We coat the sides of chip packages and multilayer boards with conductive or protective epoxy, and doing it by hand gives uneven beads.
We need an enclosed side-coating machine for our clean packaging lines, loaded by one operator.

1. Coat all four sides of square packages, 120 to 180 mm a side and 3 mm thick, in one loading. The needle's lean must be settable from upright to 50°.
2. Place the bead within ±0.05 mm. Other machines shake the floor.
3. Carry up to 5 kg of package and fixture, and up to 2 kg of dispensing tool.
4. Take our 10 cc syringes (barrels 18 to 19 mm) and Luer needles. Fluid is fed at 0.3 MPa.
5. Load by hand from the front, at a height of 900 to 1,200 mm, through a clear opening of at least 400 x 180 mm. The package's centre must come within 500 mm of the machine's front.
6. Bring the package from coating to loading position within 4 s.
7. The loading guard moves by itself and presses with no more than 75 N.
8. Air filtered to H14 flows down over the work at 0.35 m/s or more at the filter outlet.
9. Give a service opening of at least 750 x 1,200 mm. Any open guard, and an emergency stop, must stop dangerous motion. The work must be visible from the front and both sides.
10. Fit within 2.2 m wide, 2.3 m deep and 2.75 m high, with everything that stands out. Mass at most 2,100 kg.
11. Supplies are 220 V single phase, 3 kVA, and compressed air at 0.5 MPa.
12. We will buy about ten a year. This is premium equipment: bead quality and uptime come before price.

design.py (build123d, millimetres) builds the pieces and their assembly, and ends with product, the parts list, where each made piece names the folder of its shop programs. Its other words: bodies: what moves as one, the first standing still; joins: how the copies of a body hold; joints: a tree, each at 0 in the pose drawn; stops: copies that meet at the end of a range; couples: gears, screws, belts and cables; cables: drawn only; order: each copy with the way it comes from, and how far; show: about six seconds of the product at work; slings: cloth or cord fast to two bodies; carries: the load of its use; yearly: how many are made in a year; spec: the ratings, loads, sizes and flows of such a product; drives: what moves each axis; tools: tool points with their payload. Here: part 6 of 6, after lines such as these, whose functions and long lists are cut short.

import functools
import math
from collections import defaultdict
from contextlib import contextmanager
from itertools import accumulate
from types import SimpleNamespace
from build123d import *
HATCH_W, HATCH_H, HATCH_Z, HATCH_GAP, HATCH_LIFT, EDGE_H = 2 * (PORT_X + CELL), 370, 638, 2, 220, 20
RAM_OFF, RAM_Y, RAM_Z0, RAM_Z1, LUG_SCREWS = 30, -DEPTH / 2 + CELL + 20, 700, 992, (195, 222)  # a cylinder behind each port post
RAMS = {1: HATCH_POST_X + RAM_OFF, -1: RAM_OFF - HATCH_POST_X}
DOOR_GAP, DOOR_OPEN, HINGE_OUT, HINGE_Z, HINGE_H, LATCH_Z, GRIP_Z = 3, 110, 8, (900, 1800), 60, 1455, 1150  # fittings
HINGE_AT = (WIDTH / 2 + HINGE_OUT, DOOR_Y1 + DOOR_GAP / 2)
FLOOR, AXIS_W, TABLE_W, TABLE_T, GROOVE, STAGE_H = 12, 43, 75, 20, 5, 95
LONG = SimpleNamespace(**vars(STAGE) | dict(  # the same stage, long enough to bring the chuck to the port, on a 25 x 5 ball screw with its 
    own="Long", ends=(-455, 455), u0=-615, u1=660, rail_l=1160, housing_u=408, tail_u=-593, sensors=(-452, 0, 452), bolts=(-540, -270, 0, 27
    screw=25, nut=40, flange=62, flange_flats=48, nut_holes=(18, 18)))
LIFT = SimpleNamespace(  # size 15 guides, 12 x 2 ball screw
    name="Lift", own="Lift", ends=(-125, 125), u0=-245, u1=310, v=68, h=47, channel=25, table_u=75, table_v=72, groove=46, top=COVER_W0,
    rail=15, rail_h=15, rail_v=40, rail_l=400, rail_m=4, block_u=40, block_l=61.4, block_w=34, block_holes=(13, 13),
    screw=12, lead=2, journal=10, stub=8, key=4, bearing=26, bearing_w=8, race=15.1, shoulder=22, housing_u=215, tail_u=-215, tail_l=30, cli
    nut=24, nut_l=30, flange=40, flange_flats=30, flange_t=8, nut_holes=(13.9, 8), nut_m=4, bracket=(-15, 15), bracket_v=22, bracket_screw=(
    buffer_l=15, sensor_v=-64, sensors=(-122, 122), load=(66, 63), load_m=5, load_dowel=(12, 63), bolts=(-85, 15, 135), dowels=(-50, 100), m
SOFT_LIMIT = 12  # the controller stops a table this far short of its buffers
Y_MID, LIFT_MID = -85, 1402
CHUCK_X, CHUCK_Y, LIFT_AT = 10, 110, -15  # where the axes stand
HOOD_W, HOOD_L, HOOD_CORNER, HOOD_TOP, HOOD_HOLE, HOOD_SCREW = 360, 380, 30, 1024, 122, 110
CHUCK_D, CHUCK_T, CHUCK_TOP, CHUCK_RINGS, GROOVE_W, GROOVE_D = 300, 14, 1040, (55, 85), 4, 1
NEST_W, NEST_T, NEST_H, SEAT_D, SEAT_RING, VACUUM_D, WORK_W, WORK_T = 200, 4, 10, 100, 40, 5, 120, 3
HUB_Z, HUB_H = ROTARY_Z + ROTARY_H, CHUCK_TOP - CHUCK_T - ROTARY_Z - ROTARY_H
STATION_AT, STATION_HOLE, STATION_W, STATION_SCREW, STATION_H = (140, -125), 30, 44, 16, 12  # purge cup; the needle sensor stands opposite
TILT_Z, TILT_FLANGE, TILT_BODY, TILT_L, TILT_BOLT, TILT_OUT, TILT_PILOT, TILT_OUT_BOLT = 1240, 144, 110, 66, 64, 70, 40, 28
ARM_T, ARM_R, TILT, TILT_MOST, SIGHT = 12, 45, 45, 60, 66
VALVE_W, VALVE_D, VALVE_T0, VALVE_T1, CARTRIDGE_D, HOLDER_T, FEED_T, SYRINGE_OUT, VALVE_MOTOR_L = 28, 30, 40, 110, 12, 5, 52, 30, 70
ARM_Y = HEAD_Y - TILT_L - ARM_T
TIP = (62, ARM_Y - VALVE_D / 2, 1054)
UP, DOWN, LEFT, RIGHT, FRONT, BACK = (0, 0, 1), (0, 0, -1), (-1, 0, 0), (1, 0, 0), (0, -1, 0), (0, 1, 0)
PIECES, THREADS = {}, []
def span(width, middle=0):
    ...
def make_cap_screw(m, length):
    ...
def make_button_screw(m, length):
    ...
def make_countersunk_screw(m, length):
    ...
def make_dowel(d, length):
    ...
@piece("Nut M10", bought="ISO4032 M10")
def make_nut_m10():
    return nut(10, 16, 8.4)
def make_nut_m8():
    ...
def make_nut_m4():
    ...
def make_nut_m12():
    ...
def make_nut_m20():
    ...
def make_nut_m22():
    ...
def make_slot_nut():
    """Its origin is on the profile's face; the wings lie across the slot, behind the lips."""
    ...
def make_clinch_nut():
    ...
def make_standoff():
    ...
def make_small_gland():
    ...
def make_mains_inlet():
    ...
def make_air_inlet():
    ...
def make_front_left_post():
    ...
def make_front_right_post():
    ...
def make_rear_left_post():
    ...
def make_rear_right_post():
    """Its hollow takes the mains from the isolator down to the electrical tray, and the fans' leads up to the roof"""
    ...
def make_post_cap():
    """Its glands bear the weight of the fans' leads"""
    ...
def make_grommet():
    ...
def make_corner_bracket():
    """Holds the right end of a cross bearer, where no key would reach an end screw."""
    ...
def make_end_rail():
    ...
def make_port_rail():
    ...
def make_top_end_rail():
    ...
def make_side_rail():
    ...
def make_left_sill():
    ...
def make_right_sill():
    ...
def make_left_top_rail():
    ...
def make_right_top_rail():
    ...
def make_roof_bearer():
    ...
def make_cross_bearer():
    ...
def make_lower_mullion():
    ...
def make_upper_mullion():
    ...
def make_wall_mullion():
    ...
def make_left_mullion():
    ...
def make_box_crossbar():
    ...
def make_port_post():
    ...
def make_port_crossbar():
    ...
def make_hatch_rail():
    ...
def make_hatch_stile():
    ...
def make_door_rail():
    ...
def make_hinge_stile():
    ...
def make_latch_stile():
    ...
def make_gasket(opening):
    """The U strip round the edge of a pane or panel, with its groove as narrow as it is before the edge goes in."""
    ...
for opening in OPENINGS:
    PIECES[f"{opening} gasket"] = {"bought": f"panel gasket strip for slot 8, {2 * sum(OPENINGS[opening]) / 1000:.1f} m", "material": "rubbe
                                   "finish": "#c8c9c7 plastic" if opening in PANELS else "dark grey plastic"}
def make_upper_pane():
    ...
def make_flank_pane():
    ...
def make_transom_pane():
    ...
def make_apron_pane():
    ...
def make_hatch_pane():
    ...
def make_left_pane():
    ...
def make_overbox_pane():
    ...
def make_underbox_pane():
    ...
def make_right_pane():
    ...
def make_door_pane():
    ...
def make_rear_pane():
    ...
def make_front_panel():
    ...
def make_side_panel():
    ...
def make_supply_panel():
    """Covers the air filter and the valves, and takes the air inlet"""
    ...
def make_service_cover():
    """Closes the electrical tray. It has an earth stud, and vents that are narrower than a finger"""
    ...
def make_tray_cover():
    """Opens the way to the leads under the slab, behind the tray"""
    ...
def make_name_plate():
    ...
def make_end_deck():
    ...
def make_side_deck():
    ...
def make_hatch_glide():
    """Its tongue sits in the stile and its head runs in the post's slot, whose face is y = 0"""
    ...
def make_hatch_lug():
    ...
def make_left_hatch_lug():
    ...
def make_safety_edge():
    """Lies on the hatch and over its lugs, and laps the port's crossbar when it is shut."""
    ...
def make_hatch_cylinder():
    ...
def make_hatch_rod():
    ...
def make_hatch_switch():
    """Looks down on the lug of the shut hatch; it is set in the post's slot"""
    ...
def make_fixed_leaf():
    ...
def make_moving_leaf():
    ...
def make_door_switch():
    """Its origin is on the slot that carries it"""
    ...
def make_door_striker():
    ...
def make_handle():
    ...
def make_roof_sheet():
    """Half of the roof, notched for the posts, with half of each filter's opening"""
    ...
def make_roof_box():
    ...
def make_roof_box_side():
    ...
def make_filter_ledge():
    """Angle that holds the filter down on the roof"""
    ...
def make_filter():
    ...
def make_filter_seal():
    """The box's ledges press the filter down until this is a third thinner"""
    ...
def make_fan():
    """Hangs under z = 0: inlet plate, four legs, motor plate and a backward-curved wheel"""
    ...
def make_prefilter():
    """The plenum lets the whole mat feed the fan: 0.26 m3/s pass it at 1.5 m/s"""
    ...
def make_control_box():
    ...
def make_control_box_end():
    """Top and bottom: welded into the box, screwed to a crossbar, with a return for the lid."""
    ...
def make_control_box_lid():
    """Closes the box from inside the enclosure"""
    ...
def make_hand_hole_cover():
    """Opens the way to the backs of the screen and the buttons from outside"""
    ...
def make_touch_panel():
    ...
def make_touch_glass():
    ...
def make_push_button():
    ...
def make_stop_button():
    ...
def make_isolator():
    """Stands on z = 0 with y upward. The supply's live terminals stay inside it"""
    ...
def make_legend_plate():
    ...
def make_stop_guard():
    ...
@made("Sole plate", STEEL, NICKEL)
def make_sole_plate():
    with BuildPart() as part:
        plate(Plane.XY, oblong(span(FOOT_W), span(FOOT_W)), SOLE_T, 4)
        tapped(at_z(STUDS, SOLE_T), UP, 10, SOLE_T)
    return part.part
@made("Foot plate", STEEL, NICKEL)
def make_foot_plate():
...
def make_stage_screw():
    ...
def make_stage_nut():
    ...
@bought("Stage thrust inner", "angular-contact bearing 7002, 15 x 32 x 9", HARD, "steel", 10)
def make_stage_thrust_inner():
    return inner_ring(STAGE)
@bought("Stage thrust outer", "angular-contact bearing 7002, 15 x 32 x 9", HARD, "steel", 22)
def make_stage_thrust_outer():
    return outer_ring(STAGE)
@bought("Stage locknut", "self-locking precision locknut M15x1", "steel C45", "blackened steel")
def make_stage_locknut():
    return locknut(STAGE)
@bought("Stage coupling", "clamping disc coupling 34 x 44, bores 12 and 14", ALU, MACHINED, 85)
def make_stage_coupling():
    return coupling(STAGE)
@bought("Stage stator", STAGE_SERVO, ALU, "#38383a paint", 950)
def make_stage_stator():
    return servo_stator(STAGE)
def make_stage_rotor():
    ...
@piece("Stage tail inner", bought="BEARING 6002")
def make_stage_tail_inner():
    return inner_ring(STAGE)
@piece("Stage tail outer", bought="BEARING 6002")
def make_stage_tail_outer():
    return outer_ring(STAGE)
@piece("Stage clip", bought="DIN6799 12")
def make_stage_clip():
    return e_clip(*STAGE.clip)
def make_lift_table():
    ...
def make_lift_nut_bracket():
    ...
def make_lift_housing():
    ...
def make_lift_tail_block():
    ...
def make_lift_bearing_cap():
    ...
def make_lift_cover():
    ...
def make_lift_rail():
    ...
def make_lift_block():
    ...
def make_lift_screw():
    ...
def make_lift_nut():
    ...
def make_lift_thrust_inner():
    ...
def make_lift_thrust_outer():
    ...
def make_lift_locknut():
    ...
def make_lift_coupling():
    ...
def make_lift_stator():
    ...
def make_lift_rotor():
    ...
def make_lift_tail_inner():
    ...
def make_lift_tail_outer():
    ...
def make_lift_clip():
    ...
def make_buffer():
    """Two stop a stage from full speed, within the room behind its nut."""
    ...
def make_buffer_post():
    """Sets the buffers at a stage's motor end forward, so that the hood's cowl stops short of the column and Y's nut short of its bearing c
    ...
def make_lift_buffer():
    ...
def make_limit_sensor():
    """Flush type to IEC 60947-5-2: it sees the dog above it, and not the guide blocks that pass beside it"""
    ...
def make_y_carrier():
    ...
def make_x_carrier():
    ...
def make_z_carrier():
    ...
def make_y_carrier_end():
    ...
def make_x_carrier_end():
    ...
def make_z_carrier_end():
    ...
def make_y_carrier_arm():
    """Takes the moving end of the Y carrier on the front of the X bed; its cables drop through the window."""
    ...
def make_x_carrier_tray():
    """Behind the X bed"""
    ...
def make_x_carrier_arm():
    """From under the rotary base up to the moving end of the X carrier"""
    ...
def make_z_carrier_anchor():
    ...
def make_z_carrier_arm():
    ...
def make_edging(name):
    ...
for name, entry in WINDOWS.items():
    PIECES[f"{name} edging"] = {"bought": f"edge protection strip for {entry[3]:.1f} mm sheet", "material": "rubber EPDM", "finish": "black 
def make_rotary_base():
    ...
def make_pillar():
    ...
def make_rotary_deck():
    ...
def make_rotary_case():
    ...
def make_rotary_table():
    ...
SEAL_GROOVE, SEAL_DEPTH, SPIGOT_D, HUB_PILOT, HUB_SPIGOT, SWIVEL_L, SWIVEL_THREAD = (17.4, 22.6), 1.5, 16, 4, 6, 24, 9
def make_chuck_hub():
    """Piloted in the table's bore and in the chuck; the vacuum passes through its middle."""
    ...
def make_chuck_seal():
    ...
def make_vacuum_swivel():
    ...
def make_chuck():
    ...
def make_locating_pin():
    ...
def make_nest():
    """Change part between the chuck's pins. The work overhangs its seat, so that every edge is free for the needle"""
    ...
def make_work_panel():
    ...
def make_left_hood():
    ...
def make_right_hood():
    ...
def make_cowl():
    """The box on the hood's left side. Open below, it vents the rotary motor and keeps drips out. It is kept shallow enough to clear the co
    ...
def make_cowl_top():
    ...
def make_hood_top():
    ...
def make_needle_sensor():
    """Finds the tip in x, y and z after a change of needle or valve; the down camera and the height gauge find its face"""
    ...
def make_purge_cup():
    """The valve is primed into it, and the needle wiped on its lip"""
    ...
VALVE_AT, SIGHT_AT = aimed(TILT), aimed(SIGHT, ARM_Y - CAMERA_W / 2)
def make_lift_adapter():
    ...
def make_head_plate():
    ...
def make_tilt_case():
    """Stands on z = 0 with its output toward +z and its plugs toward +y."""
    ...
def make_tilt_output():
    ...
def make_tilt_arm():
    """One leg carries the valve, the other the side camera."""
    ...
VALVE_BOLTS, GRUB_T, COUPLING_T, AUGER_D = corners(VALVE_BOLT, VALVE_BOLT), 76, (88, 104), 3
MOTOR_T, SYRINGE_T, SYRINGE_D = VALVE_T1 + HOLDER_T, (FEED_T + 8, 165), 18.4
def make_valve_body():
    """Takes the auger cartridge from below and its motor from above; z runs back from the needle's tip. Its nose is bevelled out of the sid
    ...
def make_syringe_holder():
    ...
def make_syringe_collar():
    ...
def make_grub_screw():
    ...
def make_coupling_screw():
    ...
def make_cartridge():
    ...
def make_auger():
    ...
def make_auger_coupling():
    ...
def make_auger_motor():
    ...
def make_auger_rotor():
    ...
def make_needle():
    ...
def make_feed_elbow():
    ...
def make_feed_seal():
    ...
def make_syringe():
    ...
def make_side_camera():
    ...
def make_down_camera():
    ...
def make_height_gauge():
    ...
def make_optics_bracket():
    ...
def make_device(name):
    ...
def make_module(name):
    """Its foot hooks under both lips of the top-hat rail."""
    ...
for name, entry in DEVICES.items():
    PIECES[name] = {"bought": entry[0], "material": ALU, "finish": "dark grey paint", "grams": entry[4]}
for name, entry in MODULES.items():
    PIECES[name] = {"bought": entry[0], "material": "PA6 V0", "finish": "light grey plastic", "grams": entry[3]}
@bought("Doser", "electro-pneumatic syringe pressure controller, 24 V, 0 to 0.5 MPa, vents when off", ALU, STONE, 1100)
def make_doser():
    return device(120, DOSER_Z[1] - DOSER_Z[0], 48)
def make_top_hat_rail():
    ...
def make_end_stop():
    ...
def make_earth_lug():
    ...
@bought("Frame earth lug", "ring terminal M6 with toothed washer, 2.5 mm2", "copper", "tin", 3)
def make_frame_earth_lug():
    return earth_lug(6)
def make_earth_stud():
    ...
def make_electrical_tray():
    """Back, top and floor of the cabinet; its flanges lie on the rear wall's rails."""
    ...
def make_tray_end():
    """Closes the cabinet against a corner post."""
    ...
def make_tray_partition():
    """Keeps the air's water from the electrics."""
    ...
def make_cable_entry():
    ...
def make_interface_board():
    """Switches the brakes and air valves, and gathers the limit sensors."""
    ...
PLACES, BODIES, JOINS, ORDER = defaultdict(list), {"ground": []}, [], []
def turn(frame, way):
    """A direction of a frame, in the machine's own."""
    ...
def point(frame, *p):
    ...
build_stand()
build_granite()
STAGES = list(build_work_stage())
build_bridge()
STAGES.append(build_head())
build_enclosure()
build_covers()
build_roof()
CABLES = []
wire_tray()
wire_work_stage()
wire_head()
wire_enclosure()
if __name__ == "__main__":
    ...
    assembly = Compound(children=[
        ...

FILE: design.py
        *[at * make_stage_rotor() for at in PLACES["Stage rotor"]],  # Stage rotor
        *[at * make_cap_screw(5, 16) for at in PLACES["Cap screw M5x16"]],  # Cap screw M5x16
        *[at * make_cap_screw(4, 12) for at in PLACES["Cap screw M4x12"]],  # Cap screw M4x12
        *[at * make_stage_tail_block() for at in PLACES["Stage tail block"]],  # Stage tail block
        *[at * make_cap_screw(6, 60) for at in PLACES["Cap screw M6x60"]],  # Cap screw M6x60
        *[at * make_limit_sensor() for at in PLACES["Limit sensor"]],  # Limit sensor
        *[at * make_cap_screw(3, 10) for at in PLACES["Cap screw M3x10"]],  # Cap screw M3x10
        *[at * make_stage_table() for at in PLACES["Stage table"]],  # Stage table
        *[at * make_glide_tape() for at in PLACES["Glide tape"]],  # Glide tape
        *[at * make_stage_dog() for at in PLACES["Stage dog"]],  # Stage dog
        *[at * make_cap_screw(4, 20) for at in PLACES["Cap screw M4x20"]],  # Cap screw M4x20
        *[at * make_cap_screw(6, 16) for at in PLACES["Cap screw M6x16"]],  # Cap screw M6x16
        *[at * make_stage_end_plate() for at in PLACES["Stage end plate"]],  # Stage end plate
        *[at * make_buffer() for at in PLACES["Buffer"]],  # Buffer
        *[at * make_button_screw(6, 20) for at in PLACES["Button screw M6x20"]],  # Button screw M6x20
        *[at * make_long_cover() for at in PLACES["Long cover"]],  # Long cover
        *[at * make_countersunk_screw(3, 8) for at in PLACES["Countersunk screw M3x8"]],  # Countersunk screw M3x8
        *[at * make_stage_bed() for at in PLACES["Stage bed"]],  # Stage bed
        *[at * make_y_carrier_arm() for at in PLACES["Y carrier arm"]],  # Y carrier arm
        *[at * make_clinch_nut() for at in PLACES["Clinch nut"]],  # Clinch nut
        *[at * make_edging("Arm") for at in PLACES["Arm edging"]],  # Arm edging
        *[at * make_button_screw(6, 12) for at in PLACES["Button screw M6x12"]],  # Button screw M6x12
        *[at * make_x_carrier_tray() for at in PLACES["X carrier tray"]],  # X carrier tray
        *[at * make_stage_rail() for at in PLACES["Stage rail"]],  # Stage rail
        *[at * make_stage_screw() for at in PLACES["Stage screw"]],  # Stage screw
        *[at * make_stage_nut() for at in PLACES["Stage nut"]],  # Stage nut
        *[at * make_stage_nut_bracket() for at in PLACES["Stage nut bracket"]],  # Stage nut bracket
        *[at * make_buffer_post() for at in PLACES["Buffer post"]],  # Buffer post
        *[at * make_stage_cover() for at in PLACES["Stage cover"]],  # Stage cover
        *[at * make_y_carrier() for at in PLACES["Y carrier"]],  # Y carrier
        *[at * make_y_carrier_end() for at in PLACES["Y carrier end"]],  # Y carrier end
        *[at * make_button_screw(4, 30) for at in PLACES["Button screw M4x30"]],  # Button screw M4x30
        *[at * make_button_screw(4, 25) for at in PLACES["Button screw M4x25"]],  # Button screw M4x25
        *[at * make_rotary_base() for at in PLACES["Rotary base"]],  # Rotary base
        *[at * make_x_carrier_arm() for at in PLACES["X carrier arm"]],  # X carrier arm
        *[at * make_pillar() for at in PLACES["Pillar"]],  # Pillar
        *[at * make_rotary_deck() for at in PLACES["Rotary deck"]],  # Rotary deck
        *[at * make_cap_screw(8, 95) for at in PLACES["Cap screw M8x95"]],  # Cap screw M8x95
        *[at * make_rotary_case() for at in PLACES["Rotary case"]],  # Rotary case
        *[at * make_rotary_table() for at in PLACES["Rotary table"]],  # Rotary table
        *[at * make_cap_screw(8, 30) for at in PLACES["Cap screw M8x30"]],  # Cap screw M8x30
        *[at * make_chuck_hub() for at in PLACES["Chuck hub"]],  # Chuck hub
        *[at * make_vacuum_swivel() for at in PLACES["Vacuum swivel"]],  # Vacuum swivel
        *[at * make_left_hood() for at in PLACES["Left hood"]],  # Left hood
        *[at * make_hood_top() for at in PLACES["Hood top"]],  # Hood top
        *[at * make_needle_sensor() for at in PLACES["Needle sensor"]],  # Needle sensor
        *[at * make_button_screw(4, 8) for at in PLACES["Button screw M4x8"]],  # Button screw M4x8
        *[at * make_cowl() for at in PLACES["Cowl"]],  # Cowl
        *[at * make_cowl_top() for at in PLACES["Cowl top"]],  # Cowl top
        *[at * make_right_hood() for at in PLACES["Right hood"]],  # Right hood
        *[at * make_purge_cup() for at in PLACES["Purge cup"]],  # Purge cup
        *[at * make_edging("Hood") for at in PLACES["Hood edging"]],  # Hood edging
        *[at * make_x_carrier() for at in PLACES["X carrier"]],  # X carrier
        *[at * make_x_carrier_end() for at in PLACES["X carrier end"]],  # X carrier end
        *[at * make_chuck_seal() for at in PLACES["Chuck seal"]],  # Chuck seal
        *[at * make_chuck() for at in PLACES["Chuck"]],  # Chuck
        *[at * make_locating_pin() for at in PLACES["Locating pin"]],  # Locating pin
        *[at * make_nest() for at in PLACES["Nest"]],  # Nest
        *[at * make_work_panel() for at in PLACES["Work panel"]],  # Work panel
        *[at * make_beam() for at in PLACES["Beam"]],  # Beam
        *[at * make_riser_duct() for at in PLACES["Riser duct"]],  # Riser duct
        *[at * make_button_screw(4, 10) for at in PLACES["Button screw M4x10"]],  # Button screw M4x10
        *[at * make_cable_tray() for at in PLACES["Cable tray"]],  # Cable tray
        *[at * make_cable_tray_end() for at in PLACES["Cable tray end"]],  # Cable tray end
        *[at * make_edging("Tray") for at in PLACES["Tray edging"]],  # Tray edging
        *[at * make_lift_bed() for at in PLACES["Lift bed"]],  # Lift bed
        *[at * make_lift_adapter() for at in PLACES["Lift adapter"]],  # Lift adapter
        *[at * make_z_carrier_anchor() for at in PLACES["Z carrier anchor"]],  # Z carrier anchor
        *[at * make_lift_rail() for at in PLACES["Lift rail"]],  # Lift rail
        *[at * make_lift_block() for at in PLACES["Lift block"]],  # Lift block
        *[at * make_lift_screw() for at in PLACES["Lift screw"]],  # Lift screw
        *[at * make_lift_nut() for at in PLACES["Lift nut"]],  # Lift nut
        *[at * make_lift_nut_bracket() for at in PLACES["Lift nut bracket"]],  # Lift nut bracket
        *[at * make_lift_tail_outer() for at in PLACES["Lift tail outer"]],  # Lift tail outer
        *[at * make_lift_tail_inner() for at in PLACES["Lift tail inner"]],  # Lift tail inner
        *[at * make_lift_clip() for at in PLACES["Lift clip"]],  # Lift clip
        *[at * make_lift_bearing_cap() for at in PLACES["Lift bearing cap"]],  # Lift bearing cap
        *[at * make_lift_thrust_outer() for at in PLACES["Lift thrust outer"]],  # Lift thrust outer
        *[at * make_lift_thrust_inner() for at in PLACES["Lift thrust inner"]],  # Lift thrust inner
        *[at * make_lift_locknut() for at in PLACES["Lift locknut"]],  # Lift locknut
        *[at * make_lift_housing() for at in PLACES["Lift housing"]],  # Lift housing
        *[at * make_lift_coupling() for at in PLACES["Lift coupling"]],  # Lift coupling
        *[at * make_lift_stator() for at in PLACES["Lift stator"]],  # Lift stator
        *[at * make_lift_rotor() for at in PLACES["Lift rotor"]],  # Lift rotor
        *[at * make_lift_tail_block() for at in PLACES["Lift tail block"]],  # Lift tail block
        *[at * make_lift_buffer() for at in PLACES["Lift buffer"]],  # Lift buffer
        *[at * make_lift_table() for at in PLACES["Lift table"]],  # Lift table
        *[at * make_lift_dog() for at in PLACES["Lift dog"]],  # Lift dog
        *[at * make_lift_cover() for at in PLACES["Lift cover"]],  # Lift cover
        *[at * make_button_screw(3, 8) for at in PLACES["Button screw M3x8"]],  # Button screw M3x8
        *[at * make_head_plate() for at in PLACES["Head plate"]],  # Head plate
        *[at * make_z_carrier_arm() for at in PLACES["Z carrier arm"]],  # Z carrier arm
        *[at * make_z_carrier() for at in PLACES["Z carrier"]],  # Z carrier
        *[at * make_z_carrier_end() for at in PLACES["Z carrier end"]],  # Z carrier end
        *[at * make_tilt_case() for at in PLACES["Tilt case"]],  # Tilt case
        *[at * make_tilt_output() for at in PLACES["Tilt output"]],  # Tilt output
        *[at * make_optics_bracket() for at in PLACES["Optics bracket"]],  # Optics bracket
        *[at * make_down_camera() for at in PLACES["Down camera"]],  # Down camera
        *[at * make_cap_screw(3, 16) for at in PLACES["Cap screw M3x16"]],  # Cap screw M3x16
        *[at * make_height_gauge() for at in PLACES["Height gauge"]],  # Height gauge
        *[at * make_cap_screw(3, 35) for at in PLACES["Cap screw M3x35"]],  # Cap screw M3x35
        *[at * make_cap_screw(5, 30) for at in PLACES["Cap screw M5x30"]],  # Cap screw M5x30
        *[at * make_valve_body() for at in PLACES["Valve body"]],  # Valve body
        *[at * make_cartridge() for at in PLACES["Cartridge"]],  # Cartridge
        *[at * make_auger() for at in PLACES["Auger"]],  # Auger
        *[at * make_grub_screw() for at in PLACES["Grub screw"]],  # Grub screw
        *[at * make_auger_coupling() for at in PLACES["Auger coupling"]],  # Auger coupling
        *[at * make_syringe_holder() for at in PLACES["Syringe holder"]],  # Syringe holder
        *[at * make_syringe_collar() for at in PLACES["Syringe collar"]],  # Syringe collar
        *[at * make_auger_motor() for at in PLACES["Auger motor"]],  # Auger motor
        *[at * make_auger_rotor() for at in PLACES["Auger rotor"]],  # Auger rotor
        *[at * make_coupling_screw() for at in PLACES["Coupling screw"]],  # Coupling screw
        *[at * make_feed_seal() for at in PLACES["Feed seal"]],  # Feed seal
        *[at * make_feed_elbow() for at in PLACES["Feed elbow"]],  # Feed elbow
        *[at * make_syringe() for at in PLACES["Syringe"]],  # Syringe
        *[at * make_needle() for at in PLACES["Needle"]],  # Needle
        *[at * make_tilt_arm() for at in PLACES["Tilt arm"]],  # Tilt arm
        *[at * make_dowel(4, 16) for at in PLACES["Dowel 4x16"]],  # Dowel 4x16
        *[at * make_side_camera() for at in PLACES["Side camera"]],  # Side camera
        *[at * make_roof_bearer() for at in PLACES["Roof bearer"]],  # Roof bearer
        *[at * make_button_screw(8, 20) for at in PLACES["Button screw M8x20"]],  # Button screw M8x20
        *[at * make_cross_bearer() for at in PLACES["Cross bearer"]],  # Cross bearer
        *[at * make_slot_nut() for at in PLACES["Slot nut"]],  # Slot nut
        *[at * make_corner_bracket() for at in PLACES["Corner bracket"]],  # Corner bracket
        *[at * make_button_screw(6, 16) for at in PLACES["Button screw M6x16"]],  # Button screw M6x16
        *[at * make_port_rail() for at in PLACES["Port rail"]],  # Port rail
        *[at * make_lower_mullion() for at in PLACES["Lower mullion"]],  # Lower mullion
        *[at * make_end_rail() for at in PLACES["End rail"]],  # End rail
        *[at * make_port_post() for at in PLACES["Port post"]],  # Port post
        *[at * make_port_crossbar() for at in PLACES["Port crossbar"]],  # Port crossbar
        *[at * make_apron_pane() for at in PLACES["Apron pane"]],  # Apron pane
        *[at * make_gasket("Apron") for at in PLACES["Apron gasket"]],  # Apron gasket
        *[at * make_transom_pane() for at in PLACES["Transom pane"]],  # Transom pane
        *[at * make_gasket("Transom") for at in PLACES["Transom gasket"]],  # Transom gasket
        *[at * make_hatch_rail() for at in PLACES["Hatch rail"]],  # Hatch rail
        *[at * make_hatch_pane() for at in PLACES["Hatch pane"]],  # Hatch pane
        *[at * make_gasket("Hatch") for at in PLACES["Hatch gasket"]],  # Hatch gasket
        *[at * make_hatch_stile() for at in PLACES["Hatch stile"]],  # Hatch stile
        *[at * make_hatch_glide() for at in PLACES["Hatch glide"]],  # Hatch glide
        *[at * make_button_screw(4, 35) for at in PLACES["Button screw M4x35"]],  # Button screw M4x35
        *[at * make_upper_mullion() for at in PLACES["Upper mullion"]],  # Upper mullion
        *[at * make_top_end_rail() for at in PLACES["Top end rail"]],  # Top end rail
        *[at * make_flank_pane() for at in PLACES["Flank pane"]],  # Flank pane
        *[at * make_gasket("Flank") for at in PLACES["Flank gasket"]],  # Flank gasket
        *[at * make_upper_pane() for at in PLACES["Upper pane"]],  # Upper pane
        *[at * make_gasket("Upper") for at in PLACES["Upper gasket"]],  # Upper gasket
        *[at * make_front_panel() for at in PLACES["Front panel"]],  # Front panel
        *[at * make_gasket("End") for at in PLACES["End gasket"]],  # End gasket
        *[at * make_wall_mullion() for at in PLACES["Wall mullion"]],  # Wall mullion
        *[at * make_rear_pane() for at in PLACES["Rear pane"]],  # Rear pane
        *[at * make_gasket("Rear") for at in PLACES["Rear gasket"]],  # Rear gasket
        *[at * make_front_left_post() for at in PLACES["Front left post"]],  # Front left post
        *[at * make_rear_left_post() for at in PLACES["Rear left post"]],  # Rear left post
        *[at * make_front_right_post() for at in PLACES["Front right post"]],  # Front right post
        *[at * make_rear_right_post() for at in PLACES["Rear right post"]],  # Rear right post
        *[at * make_left_sill() for at in PLACES["Left sill"]],  # Left sill
        *[at * make_side_rail() for at in PLACES["Side rail"]],  # Side rail
        *[at * make_left_mullion() for at in PLACES["Left mullion"]],  # Left mullion
        *[at * make_box_crossbar() for at in PLACES["Box crossbar"]],  # Box crossbar
        *[at * make_left_top_rail() for at in PLACES["Left top rail"]],  # Left top rail
        *[at * make_left_pane() for at in PLACES["Left pane"]],  # Left pane
        *[at * make_gasket("Left") for at in PLACES["Left gasket"]],  # Left gasket
        *[at * make_underbox_pane() for at in PLACES["Underbox pane"]],  # Underbox pane
        *[at * make_gasket("Underbox") for at in PLACES["Underbox gasket"]],  # Underbox gasket
        *[at * make_overbox_pane() for at in PLACES["Overbox pane"]],  # Overbox pane
        *[at * make_gasket("Overbox") for at in PLACES["Overbox gasket"]],  # Overbox gasket
        *[at * make_side_panel() for at in PLACES["Side panel"]],  # Side panel
        *[at * make_gasket("Side") for at in PLACES["Side gasket"]],  # Side gasket
        *[at * make_right_sill() for at in PLACES["Right sill"]],  # Right sill
        *[at * make_right_top_rail() for at in PLACES["Right top rail"]],  # Right top rail
        *[at * make_right_pane() for at in PLACES["Right pane"]],  # Right pane
        *[at * make_gasket("Right") for at in PLACES["Right gasket"]],  # Right gasket
        *[at * make_end_deck() for at in PLACES["End deck"]],  # End deck
        *[at * make_side_deck() for at in PLACES["Side deck"]],  # Side deck
        *[at * make_hatch_cylinder() for at in PLACES["Hatch cylinder"]],  # Hatch cylinder
        *[at * make_hatch_rod() for at in PLACES["Hatch rod"]],  # Hatch rod
        *[at * make_nut_m8() for at in PLACES["Nut M8"]],  # Nut M8
        *[at * make_hatch_lug() for at in PLACES["Hatch lug"]],  # Hatch lug
        *[at * make_left_hatch_lug() for at in PLACES["Left hatch lug"]],  # Left hatch lug
        *[at * make_safety_edge() for at in PLACES["Safety edge"]],  # Safety edge
        *[at * make_hatch_switch() for at in PLACES["Hatch switch"]],  # Hatch switch
        *[at * make_door_switch() for at in PLACES["Door switch"]],  # Door switch
        *[at * make_hinge_stile() for at in PLACES["Hinge stile"]],  # Hinge stile
        *[at * make_door_pane() for at in PLACES["Door pane"]],  # Door pane
        *[at * make_gasket("Door") for at in PLACES["Door gasket"]],  # Door gasket
        *[at * make_latch_stile() for at in PLACES["Latch stile"]],  # Latch stile
        *[at * make_door_rail() for at in PLACES["Door rail"]],  # Door rail
        *[at * make_handle() for at in PLACES["Handle"]],  # Handle
        *[at * make_door_striker() for at in PLACES["Door striker"]],  # Door striker
        *[at * make_fixed_leaf() for at in PLACES["Fixed leaf"]],  # Fixed leaf
        *[at * make_moving_leaf() for at in PLACES["Moving leaf"]],  # Moving leaf
        *[at * make_control_box() for at in PLACES["Control box"]],  # Control box
        *[at * make_control_box_end() for at in PLACES["Control box end"]],  # Control box end
        *[at * make_touch_panel() for at in PLACES["Touch panel"]],  # Touch panel
        *[at * make_touch_glass() for at in PLACES["Touch glass"]],  # Touch glass
        *[at * make_button_screw(4, 6) for at in PLACES["Button screw M4x6"]],  # Button screw M4x6
        *[at * make_legend_plate() for at in PLACES["Legend plate"]],  # Legend plate
        *[at * make_push_button() for at in PLACES["Push button"]],  # Push button
        *[at * make_nut_m22() for at in PLACES["Nut M22"]],  # Nut M22
        *[at * make_stop_guard() for at in PLACES["Stop guard"]],  # Stop guard
        *[at * make_stop_button() for at in PLACES["Stop button"]],  # Stop button
        *[at * make_control_box_lid() for at in PLACES["Control box lid"]],  # Control box lid
        *[at * make_small_gland() for at in PLACES["Small gland"]],  # Small gland
        *[at * make_nut_m12() for at in PLACES["Nut M12"]],  # Nut M12
        *[at * make_hand_hole_cover() for at in PLACES["Hand hole cover"]],  # Hand hole cover
        *[at * make_electrical_tray() for at in PLACES["Electrical tray"]],  # Electrical tray
        *[at * make_tray_end() for at in PLACES["Tray end"]],  # Tray end
        *[at * make_tray_partition() for at in PLACES["Tray partition"]],  # Tray partition
        *[at * make_edging("Partition") for at in PLACES["Partition edging"]],  # Partition edging
        *[at * make_standoff() for at in PLACES["Standoff"]],  # Standoff
        *[at * make_interface_board() for at in PLACES["Interface board"]],  # Interface board
        *[at * make_cable_entry() for at in PLACES["Cable entry"]],  # Cable entry
        *[at * make_button_screw(4, 16) for at in PLACES["Button screw M4x16"]],  # Button screw M4x16
        *[at * make_device("Servo drive") for at in PLACES["Servo drive"]],  # Servo drive
        *[at * make_device("Tilt drive") for at in PLACES["Tilt drive"]],  # Tilt drive
        *[at * make_device("Rotary drive") for at in PLACES["Rotary drive"]],  # Rotary drive
        *[at * make_device("Computer") for at in PLACES["Computer"]],  # Computer
        *[at * make_device("Valve drive") for at in PLACES["Valve drive"]],  # Valve drive
        *[at * make_device("Light drive") for at in PLACES["Light drive"]],  # Light drive
        *[at * make_device("Line filter") for at in PLACES["Line filter"]],  # Line filter
        *[at * make_device("Valve island") for at in PLACES["Valve island"]],  # Valve island
        *[at * make_device("Dump valve") for at in PLACES["Dump valve"]],  # Dump valve
        *[at * make_device("Regulator") for at in PLACES["Regulator"]],  # Regulator
        *[at * make_cap_screw(4, 8) for at in PLACES["Cap screw M4x8"]],  # Cap screw M4x8
        *[at * make_earth_lug() for at in PLACES["Earth lug"]],  # Earth lug
        *[at * make_top_hat_rail() for at in PLACES["Top-hat rail"]],  # Top-hat rail
        *[at * make_module("Breaker") for at in PLACES["Breaker"]],  # Breaker
        *[at * make_module("Terminals") for at in PLACES["Terminals"]],  # Terminals
        *[at * make_module("Contactor") for at in PLACES["Contactor"]],  # Contactor
        *[at * make_module("Safety relay") for at in PLACES["Safety relay"]],  # Safety relay
        *[at * make_module("Guard relay") for at in PLACES["Guard relay"]],  # Guard relay
        *[at * make_module("Edge relay") for at in PLACES["Edge relay"]],  # Edge relay
        *[at * make_module("Power supply") for at in PLACES["Power supply"]],  # Power supply
        *[at * make_end_stop() for at in PLACES["End stop"]],  # End stop
        *[at * make_button_screw(4, 20) for at in PLACES["Button screw M4x20"]],  # Button screw M4x20
        *[at * make_grommet() for at in PLACES["Grommet"]],  # Grommet
        *[at * make_isolator() for at in PLACES["Isolator"]],  # Isolator
        *[at * make_mains_inlet() for at in PLACES["Mains inlet"]],  # Mains inlet
        *[at * make_name_plate() for at in PLACES["Name plate"]],  # Name plate
        *[at * make_hanger() for at in PLACES["Hanger"]],  # Hanger
        *[at * make_cap_screw(8, 16) for at in PLACES["Cap screw M8x16"]],  # Cap screw M8x16
        *[at * make_supply_panel() for at in PLACES["Supply panel"]],  # Supply panel
        *[at * make_air_inlet() for at in PLACES["Air inlet"]],  # Air inlet
        *[at * make_nut_m20() for at in PLACES["Nut M20"]],  # Nut M20

        *[at * make_service_cover() for at in PLACES["Service cover"]],  # Service cover
        *[at * make_earth_stud() for at in PLACES["Earth stud"]],  # Earth stud
        *[at * make_nut_m4() for at in PLACES["Nut M4"]],  # Nut M4
        *[at * make_tray_cover() for at in PLACES["Tray cover"]],  # Tray cover
        *[at * make_post_cap() for at in PLACES["Post cap"]],  # Post cap
        *[at * make_roof_sheet() for at in PLACES["Roof sheet"]],  # Roof sheet
        *[at * make_filter_seal() for at in PLACES["Filter seal"]],  # Filter seal
        *[at * make_filter() for at in PLACES["Filter"]],  # Filter
        *[at * make_roof_box() for at in PLACES["Roof box"]],  # Roof box
        *[at * make_roof_box_side() for at in PLACES["Roof box side"]],  # Roof box side
        *[at * make_filter_ledge() for at in PLACES["Filter ledge"]],  # Filter ledge
        *[at * make_fan() for at in PLACES["Fan"]],  # Fan
        *[at * make_prefilter() for at in PLACES["Prefilter"]],  # Prefilter
    ])

# A slide's range is from buffer to buffer. The limit sensors switch beyond the controller's limit, and stay covered up to the buffer.
# Y runs slower than X, to keep its long screw from whirling
JOINTS, COUPLES, DRIVES, STOPS = [], [], [], []
for stage, torque, speed in zip(STAGES, (1.27, 1.27, 0.64), (250, 300, 100)):
    s, axis = stage.s, stage.axis
    line, ends = dict(at=point(stage.frame, 0, 0, AXIS_W), axis=turn(stage.frame, RIGHT)), [end - stage.at for end in s.ends]
    thrust = round(0.9 * 2 * math.pi * torque / s.lead * 1000, -1)
    first = {"after": {"y": -300}} if s is LIFT else {}  # the needle goes lower than the chuck's face
    JOINTS += [dict(name=axis, type="slide", on=stage.base, moves=axis, range=list(ends), **line, **first),
               dict(name=f"{axis} screw", type="hinge", on=stage.base, moves=f"{axis} screw", **line)]
    COUPLES.append(dict(follows=f"{axis} screw", drive=axis, ratio=-360 / s.lead, between=[stage.shaft, stage.nut], unit=True))
    DRIVES.append(dict(joint=axis, by=stage.motor, rated=thrust, peak=3 * thrust, speed=speed, brake=s is LIFT))
    STOPS += [dict(joint=axis, at=end, between=list(pair)) for end, pair in zip(ends, stage.stops)]

# The moves that bring the needle to the middle of the package's left side, and to the two ends of that side
EDGE, BEAD = CHUCK_X - WORK_W / 2 - TIP[0] - 0.6, CHUCK_TOP + NEST_H + WORK_T / 2 - TIP[2]
START, END = span(WORK_W, TIP[1] - CHUCK_Y)
# And those that dip the upright needle into its sensor, and that bring the chuck to the port
PLUMB = Vector(TIP[0], 0, TIP[2] - TILT_Z).rotate(Axis.Y, TILT)
SENSE = {"x": round(CHUCK_X - STATION_AT[0] - PLUMB.X, 1), "y": TIP[1] + STATION_AT[1] - CHUCK_Y}
DIP, LOAD = round(HOOD_TOP + STATION_H / 2 - TILT_Z - PLUMB.Z, 1), Y_MID + LONG.ends[0] + SOFT_LIMIT - CHUCK_Y

product = {
    "name": "Side-coating machine",
    "yearly": 10,
    "pieces": PIECES,
    "bodies": BODIES,
    "joins": JOINS,
    "joints": JOINTS + [
        dict(name="c", type="hinge", on="x", moves="c", at=[CHUCK_X, CHUCK_Y, HUB_Z], axis=UP, range=[-180, 180]),
        # On the package the needle leans from 60 degrees left to 35 right; beyond that it serves taller work and the change of needle
        dict(name="b", type="hinge", on="z", moves="b", at=[0, ARM_Y, TILT_Z], axis=BACK, range=[TILT - TILT_MOST, TILT + TILT_MOST], after={"z": 60}),
        dict(name="auger", type="hinge", on="b", moves="auger", at=point(VALVE_AT, 0, 0, GRUB_T), axis=turn(VALVE_AT, UP)),
        dict(name="hatch", type="slide", on="ground", moves="hatch", at=[RAMS[1], RAM_Y, RAM_Z1], axis=UP, range=[0, HATCH_LIFT]),
        dict(name="door", type="hinge", on="ground", moves="door", at=[*HINGE_AT, HINGE_Z[0]], axis=UP, range=[0, DOOR_OPEN], holds_by="hand"),  # shut, the switch's magnet holds it
    ],
    "couples": COUPLES,
    "stops": STOPS + [
        dict(joint="hatch", at=0, between=["Hatch rod-1", "Hatch cylinder-1"]),
        dict(joint="hatch", at=HATCH_LIFT, between=["Hatch rod-1", "Hatch cylinder-1"]),
        dict(joint="door", at=0, between=["Door striker-1", "Door switch-1"]),
        dict(joint="door", at=DOOR_OPEN, between=["Hinge stile-1", "Fixed leaf-1"]),
    ],
    "drives": DRIVES + [
        dict(joint="c", by=["Rotary case-1", "Rotary table-1"], rated=12, peak=12, speed=90),
        dict(joint="b", by=["Tilt case-1", "Tilt output-1"], rated=24, peak=57, speed=90, brake=True),
        dict(joint="auger", by=["Auger motor-1", "Auger rotor-1"], rated=0.1, peak=0.2, speed=2400),
        dict(joint="hatch", by=["Hatch cylinder-1", "Hatch rod-1"], rated=113, peak=113, speed=200),
    ],
    "tools": [dict(on="Tilt arm-1", at=TIP, payload_kg=2), dict(on="Chuck-1", at=[CHUCK_X, CHUCK_Y, CHUCK_TOP], payload_kg=5)],
    "slings": [["Y carrier-1", "ground", "y"], ["X carrier-1", "y", "x"], ["Z carrier-1", "ground", "z"]],
    "cables": CABLES,
    "order": ORDER,
    "show": [
        {"move": {"hatch": HATCH_LIFT}, "seconds": 1.1},
        {"move": {"z": 20, "b": TILT, **SENSE}, "seconds": 0.6},
        {"move": {"z": DIP}, "seconds": 0.6},
        {"move": {"z": 40}, "seconds": 0.8},
        {"move": {"y": START, "x": EDGE, "b": 0, "z": 20}, "seconds": 0.6},
        {"move": {"z": BEAD}, "seconds": 0.3},
        {"move": {"y": END, "auger": 2400}, "seconds": 1, "steady": True},
        {"move": {"z": 20}, "seconds": 0.3},
        {"move": {"c": 90, "y": START}, "seconds": 1},
        {"move": {"z": BEAD}, "seconds": 0.3},
        {"move": {"y": END, "auger": 4800}, "seconds": 1, "steady": True},
        {"move": {"z": 20}, "seconds": 0.3},
        {"move": {"x": 0, "y": LOAD, "z": 100, "c": 0}, "seconds": 3.3},
        {"move": {"hatch": 0}, "seconds": 1.1},
    ],
    "carries": [{"on": ["Chuck-1"], "newtons": 50}],
    "spec": {"grams": 1860000, "volts": 220, "watts": 3000,
             # The second flow is the chuck's suction, 0.6 bar below the room's pressure
             "flows": [{"of": "epoxy", "bar": 3, "in": point(VALVE_AT, 0, -SYRINGE_OUT, SYRINGE_T[1] - 15), "out": point(VALVE_AT, 0, 0, 1), "bore": 0.5},
                       {"of": "air", "bar": 0.6, "in": [CHUCK_X, CHUCK_Y, CHUCK_TOP + NEST_T], "out": [CHUCK_X, CHUCK_Y, HUB_Z - HUB_PILOT - SWIVEL_L + 2], "bore": 3}]},
}
